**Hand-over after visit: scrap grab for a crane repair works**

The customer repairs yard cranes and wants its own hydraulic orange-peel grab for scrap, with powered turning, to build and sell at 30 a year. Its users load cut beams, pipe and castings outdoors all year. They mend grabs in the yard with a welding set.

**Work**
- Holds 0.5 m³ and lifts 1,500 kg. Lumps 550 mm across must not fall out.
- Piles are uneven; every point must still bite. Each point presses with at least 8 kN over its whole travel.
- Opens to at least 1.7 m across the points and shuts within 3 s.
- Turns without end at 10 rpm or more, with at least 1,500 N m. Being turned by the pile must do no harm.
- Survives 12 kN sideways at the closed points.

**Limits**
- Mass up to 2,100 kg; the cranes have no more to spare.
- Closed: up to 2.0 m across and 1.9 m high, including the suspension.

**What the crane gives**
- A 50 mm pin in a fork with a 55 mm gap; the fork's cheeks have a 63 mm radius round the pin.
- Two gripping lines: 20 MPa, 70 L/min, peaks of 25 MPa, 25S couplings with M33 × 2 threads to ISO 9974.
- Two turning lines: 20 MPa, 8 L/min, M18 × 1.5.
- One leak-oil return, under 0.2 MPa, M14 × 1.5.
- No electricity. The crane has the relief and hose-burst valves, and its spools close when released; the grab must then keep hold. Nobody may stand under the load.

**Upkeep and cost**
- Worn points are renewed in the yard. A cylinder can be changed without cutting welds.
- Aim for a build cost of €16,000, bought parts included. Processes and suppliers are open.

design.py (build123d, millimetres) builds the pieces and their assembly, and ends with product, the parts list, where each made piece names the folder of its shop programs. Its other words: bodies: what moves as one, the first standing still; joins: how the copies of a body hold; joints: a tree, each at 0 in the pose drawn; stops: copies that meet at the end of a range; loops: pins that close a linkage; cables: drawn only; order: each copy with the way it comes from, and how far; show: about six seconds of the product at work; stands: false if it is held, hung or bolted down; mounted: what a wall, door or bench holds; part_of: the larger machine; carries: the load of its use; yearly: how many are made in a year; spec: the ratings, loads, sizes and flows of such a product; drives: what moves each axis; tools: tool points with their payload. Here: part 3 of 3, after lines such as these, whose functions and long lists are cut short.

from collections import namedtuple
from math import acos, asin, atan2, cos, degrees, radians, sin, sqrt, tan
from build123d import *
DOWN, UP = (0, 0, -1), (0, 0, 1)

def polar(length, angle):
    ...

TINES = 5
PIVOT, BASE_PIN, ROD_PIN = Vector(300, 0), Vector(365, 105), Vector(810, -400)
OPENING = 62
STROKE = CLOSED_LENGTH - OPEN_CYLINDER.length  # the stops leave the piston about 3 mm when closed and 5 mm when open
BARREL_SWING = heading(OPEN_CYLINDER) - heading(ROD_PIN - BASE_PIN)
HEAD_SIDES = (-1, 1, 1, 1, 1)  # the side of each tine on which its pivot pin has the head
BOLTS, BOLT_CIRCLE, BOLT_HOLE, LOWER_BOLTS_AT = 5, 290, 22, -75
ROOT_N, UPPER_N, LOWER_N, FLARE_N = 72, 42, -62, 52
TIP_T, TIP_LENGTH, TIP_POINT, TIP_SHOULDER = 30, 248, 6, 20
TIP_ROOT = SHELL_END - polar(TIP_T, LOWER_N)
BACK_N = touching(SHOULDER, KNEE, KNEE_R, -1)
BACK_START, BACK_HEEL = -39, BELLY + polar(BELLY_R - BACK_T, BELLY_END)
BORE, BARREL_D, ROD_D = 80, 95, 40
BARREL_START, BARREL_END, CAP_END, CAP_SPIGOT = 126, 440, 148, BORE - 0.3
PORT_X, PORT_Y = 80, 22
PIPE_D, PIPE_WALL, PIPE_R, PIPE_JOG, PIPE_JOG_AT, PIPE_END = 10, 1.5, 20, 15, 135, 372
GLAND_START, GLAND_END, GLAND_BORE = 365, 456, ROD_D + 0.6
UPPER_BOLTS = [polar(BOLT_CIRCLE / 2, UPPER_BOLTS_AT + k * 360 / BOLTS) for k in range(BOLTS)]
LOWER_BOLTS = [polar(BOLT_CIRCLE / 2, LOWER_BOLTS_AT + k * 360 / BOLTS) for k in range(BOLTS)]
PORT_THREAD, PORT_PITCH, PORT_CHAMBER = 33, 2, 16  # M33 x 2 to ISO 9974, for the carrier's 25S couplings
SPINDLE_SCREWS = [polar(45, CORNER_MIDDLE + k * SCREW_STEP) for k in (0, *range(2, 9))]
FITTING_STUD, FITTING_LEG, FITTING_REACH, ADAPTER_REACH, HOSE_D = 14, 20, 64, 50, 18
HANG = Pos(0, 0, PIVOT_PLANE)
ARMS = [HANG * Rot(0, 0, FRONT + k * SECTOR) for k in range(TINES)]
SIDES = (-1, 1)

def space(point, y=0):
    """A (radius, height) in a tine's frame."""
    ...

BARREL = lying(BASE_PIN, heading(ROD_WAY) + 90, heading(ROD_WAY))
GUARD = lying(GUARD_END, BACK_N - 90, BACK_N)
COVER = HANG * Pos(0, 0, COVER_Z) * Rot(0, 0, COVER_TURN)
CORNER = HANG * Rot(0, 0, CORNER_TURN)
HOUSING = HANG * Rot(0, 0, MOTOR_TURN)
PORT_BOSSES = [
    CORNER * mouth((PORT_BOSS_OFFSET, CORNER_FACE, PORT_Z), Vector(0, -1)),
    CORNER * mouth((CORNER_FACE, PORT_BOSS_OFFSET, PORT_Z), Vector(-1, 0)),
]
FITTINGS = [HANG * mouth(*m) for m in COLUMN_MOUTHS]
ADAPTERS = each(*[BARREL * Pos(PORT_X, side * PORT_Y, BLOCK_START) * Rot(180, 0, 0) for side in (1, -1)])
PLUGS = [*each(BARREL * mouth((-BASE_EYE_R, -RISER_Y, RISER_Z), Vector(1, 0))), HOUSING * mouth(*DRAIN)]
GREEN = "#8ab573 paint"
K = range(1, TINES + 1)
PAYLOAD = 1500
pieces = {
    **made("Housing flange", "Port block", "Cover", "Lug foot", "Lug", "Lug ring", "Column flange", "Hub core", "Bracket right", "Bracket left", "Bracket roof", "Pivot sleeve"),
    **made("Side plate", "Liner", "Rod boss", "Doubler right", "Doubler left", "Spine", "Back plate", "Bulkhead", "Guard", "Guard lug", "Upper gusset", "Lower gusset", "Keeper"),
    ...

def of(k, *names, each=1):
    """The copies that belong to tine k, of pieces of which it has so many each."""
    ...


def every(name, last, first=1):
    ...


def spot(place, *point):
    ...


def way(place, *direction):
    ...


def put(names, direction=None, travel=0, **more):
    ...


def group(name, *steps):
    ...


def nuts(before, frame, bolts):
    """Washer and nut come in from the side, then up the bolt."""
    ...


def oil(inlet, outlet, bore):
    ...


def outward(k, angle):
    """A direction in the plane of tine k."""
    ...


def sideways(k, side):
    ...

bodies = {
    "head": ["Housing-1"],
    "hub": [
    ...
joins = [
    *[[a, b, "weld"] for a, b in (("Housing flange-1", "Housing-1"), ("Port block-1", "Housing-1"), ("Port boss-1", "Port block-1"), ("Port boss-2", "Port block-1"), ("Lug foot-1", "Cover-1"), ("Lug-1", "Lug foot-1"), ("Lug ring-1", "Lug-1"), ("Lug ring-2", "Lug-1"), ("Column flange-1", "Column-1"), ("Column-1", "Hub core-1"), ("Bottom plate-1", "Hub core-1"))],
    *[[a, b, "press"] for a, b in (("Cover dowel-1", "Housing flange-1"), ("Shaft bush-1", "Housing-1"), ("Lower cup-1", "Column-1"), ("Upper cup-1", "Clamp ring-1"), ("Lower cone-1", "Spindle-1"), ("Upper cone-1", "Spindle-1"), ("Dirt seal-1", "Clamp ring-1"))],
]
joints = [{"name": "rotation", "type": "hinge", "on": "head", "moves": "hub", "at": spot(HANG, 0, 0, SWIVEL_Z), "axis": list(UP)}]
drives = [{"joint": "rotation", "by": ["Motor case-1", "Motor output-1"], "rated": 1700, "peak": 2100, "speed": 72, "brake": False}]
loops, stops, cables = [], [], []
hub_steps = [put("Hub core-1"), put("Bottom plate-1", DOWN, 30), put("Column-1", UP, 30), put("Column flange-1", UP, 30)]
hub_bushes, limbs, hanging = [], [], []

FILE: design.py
for k, arm, head in zip(K, ARMS, HEAD_SIDES):
    barrel, axis = arm * BARREL, sideways(k, -1)
    along, back = way(barrel, *UP), way(barrel, *DOWN)
    brackets, doublers = of(k, "Bracket right", "Bracket left"), of(k, "Doubler right", "Doubler left")
    sides, liners, bosses, uppers, lowers, clips, bushes, ear_bushes = (of(k, name, each=2) for name in ("Side plate", "Liner", "Rod boss", "Upper gusset", "Lower gusset", "Circlip", "Pivot bush", "Ear bush"))
    eye_bushes, adapters, guides = of(k, "Eye bush", each=3), of(k, "Hose adapter", each=2), of(k, "Piston guide", each=2)
    rails, lugs, guard_screws = of(k, "Guard rail", each=2), of(k, "Guard lug", each=4), of(k, "Guard screw", each=4)
    pivot_nipple, base_nipple, rod_nipple = (f"Grease nipple-{k + i * TINES}" for i in range(3))

    bodies[f"tine {k}"] = [*of(k, "Shell", "Tip", "Spine", "Back plate", "Bulkhead", "Guard", "Warning plate", "Stop bar", "Keeper", "Pivot pin", "Pin cap", "Rod pin", "Pin washer", "Split pin"), *of(k, "Cap screw", each=3), *sides, *liners, *bosses, *doublers, *uppers, *lowers, *rails, *lugs, *guard_screws, pivot_nipple, rod_nipple]
    bodies[f"barrel {k}"] = [*of(k, "Barrel", "Base eye", "Base cap", "Taper plug", "Oil pipe", "Gland", "Gland ring", "Backup ring", "Rod guide", "Rod seal", "Wiper"), *adapters, *eye_bushes[:2]]
    bodies[f"rod {k}"] = [*of(k, "Rod", "Rod eye", "Piston", "Piston seal", "Piston ring", "Piston nut"), *guides, eye_bushes[2]]

    # MAG welds throughout; the oil pipe is TIG welded.
    seams = [(f"{a}-{k}", f"{b}-{k}") for a, b in (("Tip", "Shell"), ("Spine", "Shell"), ("Stop bar", "Shell"), ("Spine", "Back plate"), ("Bulkhead", "Back plate"), ("Base cap", "Base eye"), ("Barrel", "Base cap"), ("Oil pipe", "Base eye"), ("Oil pipe", "Barrel"), ("Rod eye", "Rod"), ("Bracket roof", "Pivot sleeve"))]
    seams += [(f"Keeper-{k}", doublers[head > 0]), (f"Stop block-{k}", "Bottom plate-1"), (f"Bracket roof-{k}", "Hub core-1"), (f"Corner plate-{k}", brackets[1]), (f"Corner plate-{k}", f"Bracket right-{k % TINES + 1}")]
    for i in (0, 1):
        seams += [(brackets[i], other) for other in ("Hub core-1", "Bottom plate-1", *of(k, "Bracket roof", "Stop block", "Pivot sleeve"))]
        seams += [(sides[i], other) for other in (liners[i], doublers[i], rails[i], uppers[i], lowers[i], *of(k, "Shell", "Tip", "Back plate", "Bulkhead"))]
        seams += [(bosses[i], liners[i]), (uppers[i], f"Shell-{k}"), (lowers[i], f"Shell-{k}")]
    seams += [(part, f"Guard-{k}") for part in (*lugs, f"Warning plate-{k}")]
    joins += [[a, b, "weld"] for a, b in seams]
    # These O-rings are stretched into their grooves
    joins += [[f"{ring}-{k}", f"{seat}-{k}", "press"] for ring, seat in (("Gland ring", "Gland"), ("Piston ring", "Piston"))]
    joins += [[bush, seat, "press"] for bush, seat in zip(bushes + eye_bushes, of(k, "Pivot sleeve", "Pivot sleeve", "Base eye", "Base eye", "Rod eye"))]
    joins += [[bush, seat, "press"] for bush, seat in zip(bushes + ear_bushes, 2 * brackets)]

    # A tine is held by its cylinder, on oil that the carrier's valve traps
    joints += [
        {"name": f"tine {k}", "type": "hinge", "on": "hub", "moves": f"tine {k}", "at": spot(arm, *space(PIVOT)), "axis": axis, "range": [0, OPENING], "holds_by": "load"},
        {"name": f"barrel {k}", "type": "hinge", "on": "hub", "moves": f"barrel {k}", "at": spot(barrel, 0, 0, 0), "axis": axis, "range": [0, BARREL_SWING]},
        {"name": f"rod {k}", "type": "slide", "on": f"barrel {k}", "moves": f"rod {k}", "at": spot(barrel, 0, 0, GLAND_START), "axis": back, "range": [0, STROKE]},
    ]
    loops.append({"between": [f"rod {k}", f"tine {k}"], "at": spot(arm, *space(ROD_PIN)), "axis": axis})
    stops += [{"joint": f"tine {k}", "at": 0, "between": of(k, "Stop bar", "Stop block")}, {"joint": f"tine {k}", "at": OPENING, "between": [f"Shell-{k}", brackets[0]]}]
    # The 80 mm piston gives 100 kN at 20 MPa and 125 kN at 25, on a lever of 118 mm when shut; 70 L/min shuts all five tines in 2.7 s.
    # These are the forces for closing; opening gives three quarters of them
    drives.append({"joint": f"rod {k}", "by": of(k, "Barrel", "Piston"), "rated": 100000, "peak": 125000, "speed": 46, "brake": False})

    hub_steps += [*[put(b, outward(k, 0), 200) for b in brackets], put(f"Stop block-{k}", DOWN, 30), put(f"Bracket roof-{k}", outward(k, 0), 380), put(f"Pivot sleeve-{k}", outward(k, 0), 210)]
    hub_bushes += [put(bush, sideways(k, s), 60) for bush, s in zip(bushes, SIDES)]
    hub_bushes += [put(bush, path=[way(arm, 0, -s * 30, 0), [0, 0, 150]]) for bush, s in zip(ear_bushes, SIDES)]
    limbs += [
        group(
            f"tine {k}",
            put(f"Shell-{k}"), put(f"Tip-{k}", outward(k, LOWER_N - 90), 30), put(f"Spine-{k}", outward(k, -30), 100), put(f"Stop bar-{k}", outward(k, ROOT_N), 30),
            put(f"Back plate-{k}", outward(k, -60), 80), put(f"Bulkhead-{k}", outward(k, BACK_START), 280),
            *[step for i, s in enumerate(SIDES) for step in (
                group(f"side {k}.{i + 1}", put(sides[i]), put(liners[i], sideways(k, -s), 30), put(bosses[i], sideways(k, -s), 40), put(rails[i], sideways(k, -s), 30), put(doublers[i], sideways(k, s), 30)),
                put(f"@side {k}.{i + 1}", sideways(k, s), 150),
            )],
            *[put([uppers[i], lowers[i]], sideways(k, s), 80) for i, s in enumerate(SIDES)], put(f"Keeper-{k}", sideways(k, head), 30),
        ),
        group(f"guard {k}", put(f"Guard-{k}"), put(lugs, outward(k, BACK_N + 180), 20), put(f"Warning plate-{k}", outward(k, BACK_N), 20)),
        group(f"gland {k}", put(f"Gland-{k}"), put(f"Rod guide-{k}", in_place="wound"), put(of(k, "Rod seal", "Wiper"), along, 50), put(f"Backup ring-{k}", in_place="wound"), put(f"Gland ring-{k}", back, 40)),
        group(f"piston {k}", put(f"Piston-{k}"), put(of(k, "Piston ring", "Piston seal"), along, 50), put(guides, in_place="wound")),
        group(f"rod {k}", put(f"Rod-{k}"), put(f"Rod eye-{k}", along, 30), put(eye_bushes[2], sideways(k, 1), 45), put(f"@gland {k}", back, 200), put(f"@piston {k}", back, 100), put(f"Piston nut-{k}", back, 35)),
        group(
            f"cylinder {k}",
            put(f"Base eye-{k}"), put(f"Base cap-{k}", along, 30),
            group(f"tube {k}", put(f"Barrel-{k}"), put(f"Oil pipe-{k}", way(barrel, 1, 0, 0), 20)), put(f"@tube {k}", along, 80), put(f"Taper plug-{k}", way(barrel, -1, 0, 0), 15),
            *[put(bush, sideways(k, s), 45) for bush, s in zip(eye_bushes, SIDES)], put(f"@rod {k}", along, 180), put(adapters, back, 20),
        ),
    ]
    hanging += [
        put(f"@cylinder {k}", outward(k, 20), 200), put(f"Base pin-{k}", sideways(k, -1), 135), put(base_nipple, sideways(k, -1), 30),
        *[put(clip, sideways(k, s), 10) for clip, s in zip(clips, SIDES)],
    ]

for k, arm, head in zip(K, ARMS, HEAD_SIDES):
    hanging += [
        put(f"@tine {k}", way(arm * BARREL, *UP), 700),
        put(f"Pivot pin-{k}", sideways(k, head), 220), put(f"Pin cap-{k}", sideways(k, -head), 15), put(of(k, "Cap screw", each=3), sideways(k, -head), 30),
        put(f"Rod pin-{k}", sideways(k, -head), 210), put(f"Pin washer-{k}", sideways(k, head), 30), put(f"Split pin-{k}", outward(k, 0), 70),
        put(f"Grease nipple-{k}", sideways(k, head), 10), put(f"Grease nipple-{k + 2 * TINES}", sideways(k, -head), 30),
        put(f"@guard {k}", outward(k, BACK_N), 30),
        *[put(of(k, "Guard screw", each=4)[i::2], path=[way(arm * GUARD, 65 * end, 0, 0), way(arm * GUARD, 0, 0, 60)]) for i, end in enumerate(SIDES)],
    ]

# Glands, socket screws and taper studs go in with anaerobic thread lock; all nuts lock themselves.
fitting_names = [*every("Elbow", TINES - 1), "Upper tee-1", *every("Elbow", 2 * TINES - 2, TINES), "Lower tee-1"]
order = [
    *limbs,
    group("cover", put("Cover-1"), put("Lug foot-1", UP, 30), put("Lug-1", UP, 30), *[put(f"Lug ring-{i + 1}", way(COVER, 0, s, 0), 30) for i, s in enumerate(SIDES)]),
    group(
        "housing",
        put("Housing-1"), put("Housing flange-1", UP, 40), put("Port block-1", way(CORNER, *polar(1, 45)), 60), *[put(f"Port boss-{i + 1}", way(boss, *UP), 30) for i, boss in enumerate(PORT_BOSSES)],
        put("Shaft bush-1", DOWN, 35), put("Cover dowel-1", UP, 20), *[put(f"Port plug-{i + 1}", way(boss, *UP), 20) for i, boss in enumerate(PORT_BOSSES)], put(f"Taper plug-{TINES + 1}", way(PLUGS[-1], *UP), 15),
    ),
    # The tapered bearings come apart: each ring is pressed home on its own, so that no pressing force crosses the rollers.
    group("clamp ring", put("Clamp ring-1"), put("Dirt seal-1", DOWN, 45), put("Upper cup-1", DOWN, 35)),
    group("spindle", put("Spindle-1"), put("Upper cone-1", UP, 45), put("Bearing shim-1", DOWN, 45), put("Lower cone-1", DOWN, 45)),
    *hub_steps, *[put(f"Corner plate-{k}", UP, 175) for k in K], *hub_bushes, *hanging,
    # The rotator is built up on the column.
    put("Lower cup-1", UP, 265), put(every("Swivel seal", 3), UP, 175), put("@spindle", UP, 265),
    put("Flange ring-1", UP, 45), put("@clamp ring", UP, 45), put(every("Column bolt", BOLTS), UP, 95), *nuts(BOLTS, HANG, LOWER_BOLTS),
    put(every("Gallery ring", 2), UP, 20), put("@housing", UP, 30), put(every("Spindle screw", len(SPINDLE_SCREWS)), UP, 285),
    put("Drive shaft-1", UP, 590), put("Motor ring-1", UP, 210), put(["Motor case-1", "Motor output-1"], UP, 265), put(every("Motor screw", 4), UP, 225),
    put("@cover", UP, 30), put(every("Cover bolt", BOLTS), UP, 105), *nuts(0, COVER, UPPER_BOLTS),
    put(every("Port ring", 2), way(HOUSING, 1, 0, 0), 45), put("Relief valve-1", way(HOUSING, 1, 0, 0), 90), put(every("Valve screw", 4), way(HOUSING, 1, 0, 0), 80),
    *[put(name, way(place, *UP), 16) for name, place in zip(fitting_names, FITTINGS)],
]

# There are no electrics. The carrier supplies oil on four lines and takes leak oil back on a fifth; it has the pressure relief and hose-burst valves, and stops the grab by centring its spools:
#   closing, 20 MPa, 70 L/min: Port boss-2, housing floor, long gallery in the spindle, lower swivel groove and fittings, five hoses, piston sides
#   opening, 20 MPa, 55 L/min: Port boss-1, housing floor, short gallery, upper swivel groove and fittings, five hoses, oil pipes, rod sides
#   turning left and right, 20 MPa, 8 L/min: relief valve at the housing's back, motor
#   leak oil, under 0.2 MPa: from the motor and the outer swivel seals; it fills the bearings' rooms, and leaves in place of Taper plug-6
# The ten hoses are tight-bend DN10 to SAE 100R19, 28 MPa, rated to a radius of 50; between the ferrules the opening ones are 450 long, the closing ones 410.
# They dip between the brackets and arch between the ears. As the tine opens, their slack sinks into the pocket over the roof,
# to a height of about 40 and with radii of 65 and more; the drawn run stays at its dip
HOSE_DIPS, HOSE_CREST = (Vector(165, 120), Vector(158, 106)), Vector(373, 200)
for k, arm in zip(K, ARMS):
    for i, side in enumerate(SIDES):
        fitting, adapter = FITTINGS[k - 1 + i * TINES], ADAPTERS[2 * (k - 1) + i]
        cables.append({"d": HOSE_D, "finish": GREEN, "through": [
            ["hub", spot(fitting, FITTING_REACH, 0, FITTING_LEG), list(DOWN)],
            ["hub", spot(arm, *space(HOSE_DIPS[i], side * (PORT_Y + 3))), outward(k, -16)],
            [f"barrel {k}", spot(arm, *space(HOSE_CREST, side * PORT_Y)), outward(k, -18)],
            [f"barrel {k}", spot(adapter, 0, 0, ADAPTER_REACH), way(adapter, *DOWN)],
        ]})

# Opening and closing: through the swivel to a hose, and from the hoses into a cylinder.
flows = [
    *[oil(spot(boss, 0, 0, PORT_CHAMBER / 2), spot(fitting, 0, 0, FITTING_LEG), 8) for boss, fitting in zip(PORT_BOSSES, FITTINGS[::TINES])],
    *[oil(spot(adapter, 0, 0, ADAPTER_REACH - 10), spot(ARMS[0] * BARREL, *chamber), 6) for adapter, chamber in zip(ADAPTERS, ((BORE / 2, 0, PIPE_END), (0, 0, CAP_END + 9)))],
]

product = {
    "name": "Five-tine hydraulic scrap grab, 0.5 m3",
    "yearly": 30,
    "pieces": pieces,
    "bodies": bodies,
    "joins": joins,
    "joints": joints,
    "loops": loops,
    "stops": stops,
    "drives": drives,
    "tools": [{"on": f"Tip-{k}", "at": spot(arm, *space(TIP_ROOT + polar(TIP_LENGTH, LOWER_N - 90))), "payload_kg": PAYLOAD / TINES} for k, arm in zip(K, ARMS)],
    "cables": cables,
    "order": order,
    "show": [
        {"move": {f"tine {k}": OPENING for k in K}, "seconds": 2.5},
        {"move": {"rotation": 72}, "seconds": 1},
        {"move": {f"tine {k}": 0 for k in K}, "seconds": 2.7},
        {"move": {"rotation": 0}, "seconds": 1},
    ],
    "carries": [{"on": every("Shell", TINES), "newtons": 9.81 * PAYLOAD}],
    "stands": False,
    "mounted": ["Lug-1"],  # it swings freely on the carrier's pin
    "part_of": "scrap handling crane",
    "spec": {
        "size": [1750, None, 1720],
        "grams": 1900000,
        "mates": [[boss, "M33x2"] for boss in every("Port boss", 2)],
        "loads": [{"in": vessel, "bar": 250} for vessel in ("Barrel-1", "Column-1")],
        # While closing, over the whole range
        "work": [{"drive": "rod 1", "by": "fluid", "out": "tine 1", "travel": 60, "newtons": 5000000, "rated": 100000}],
        "flows": flows,
    },
}
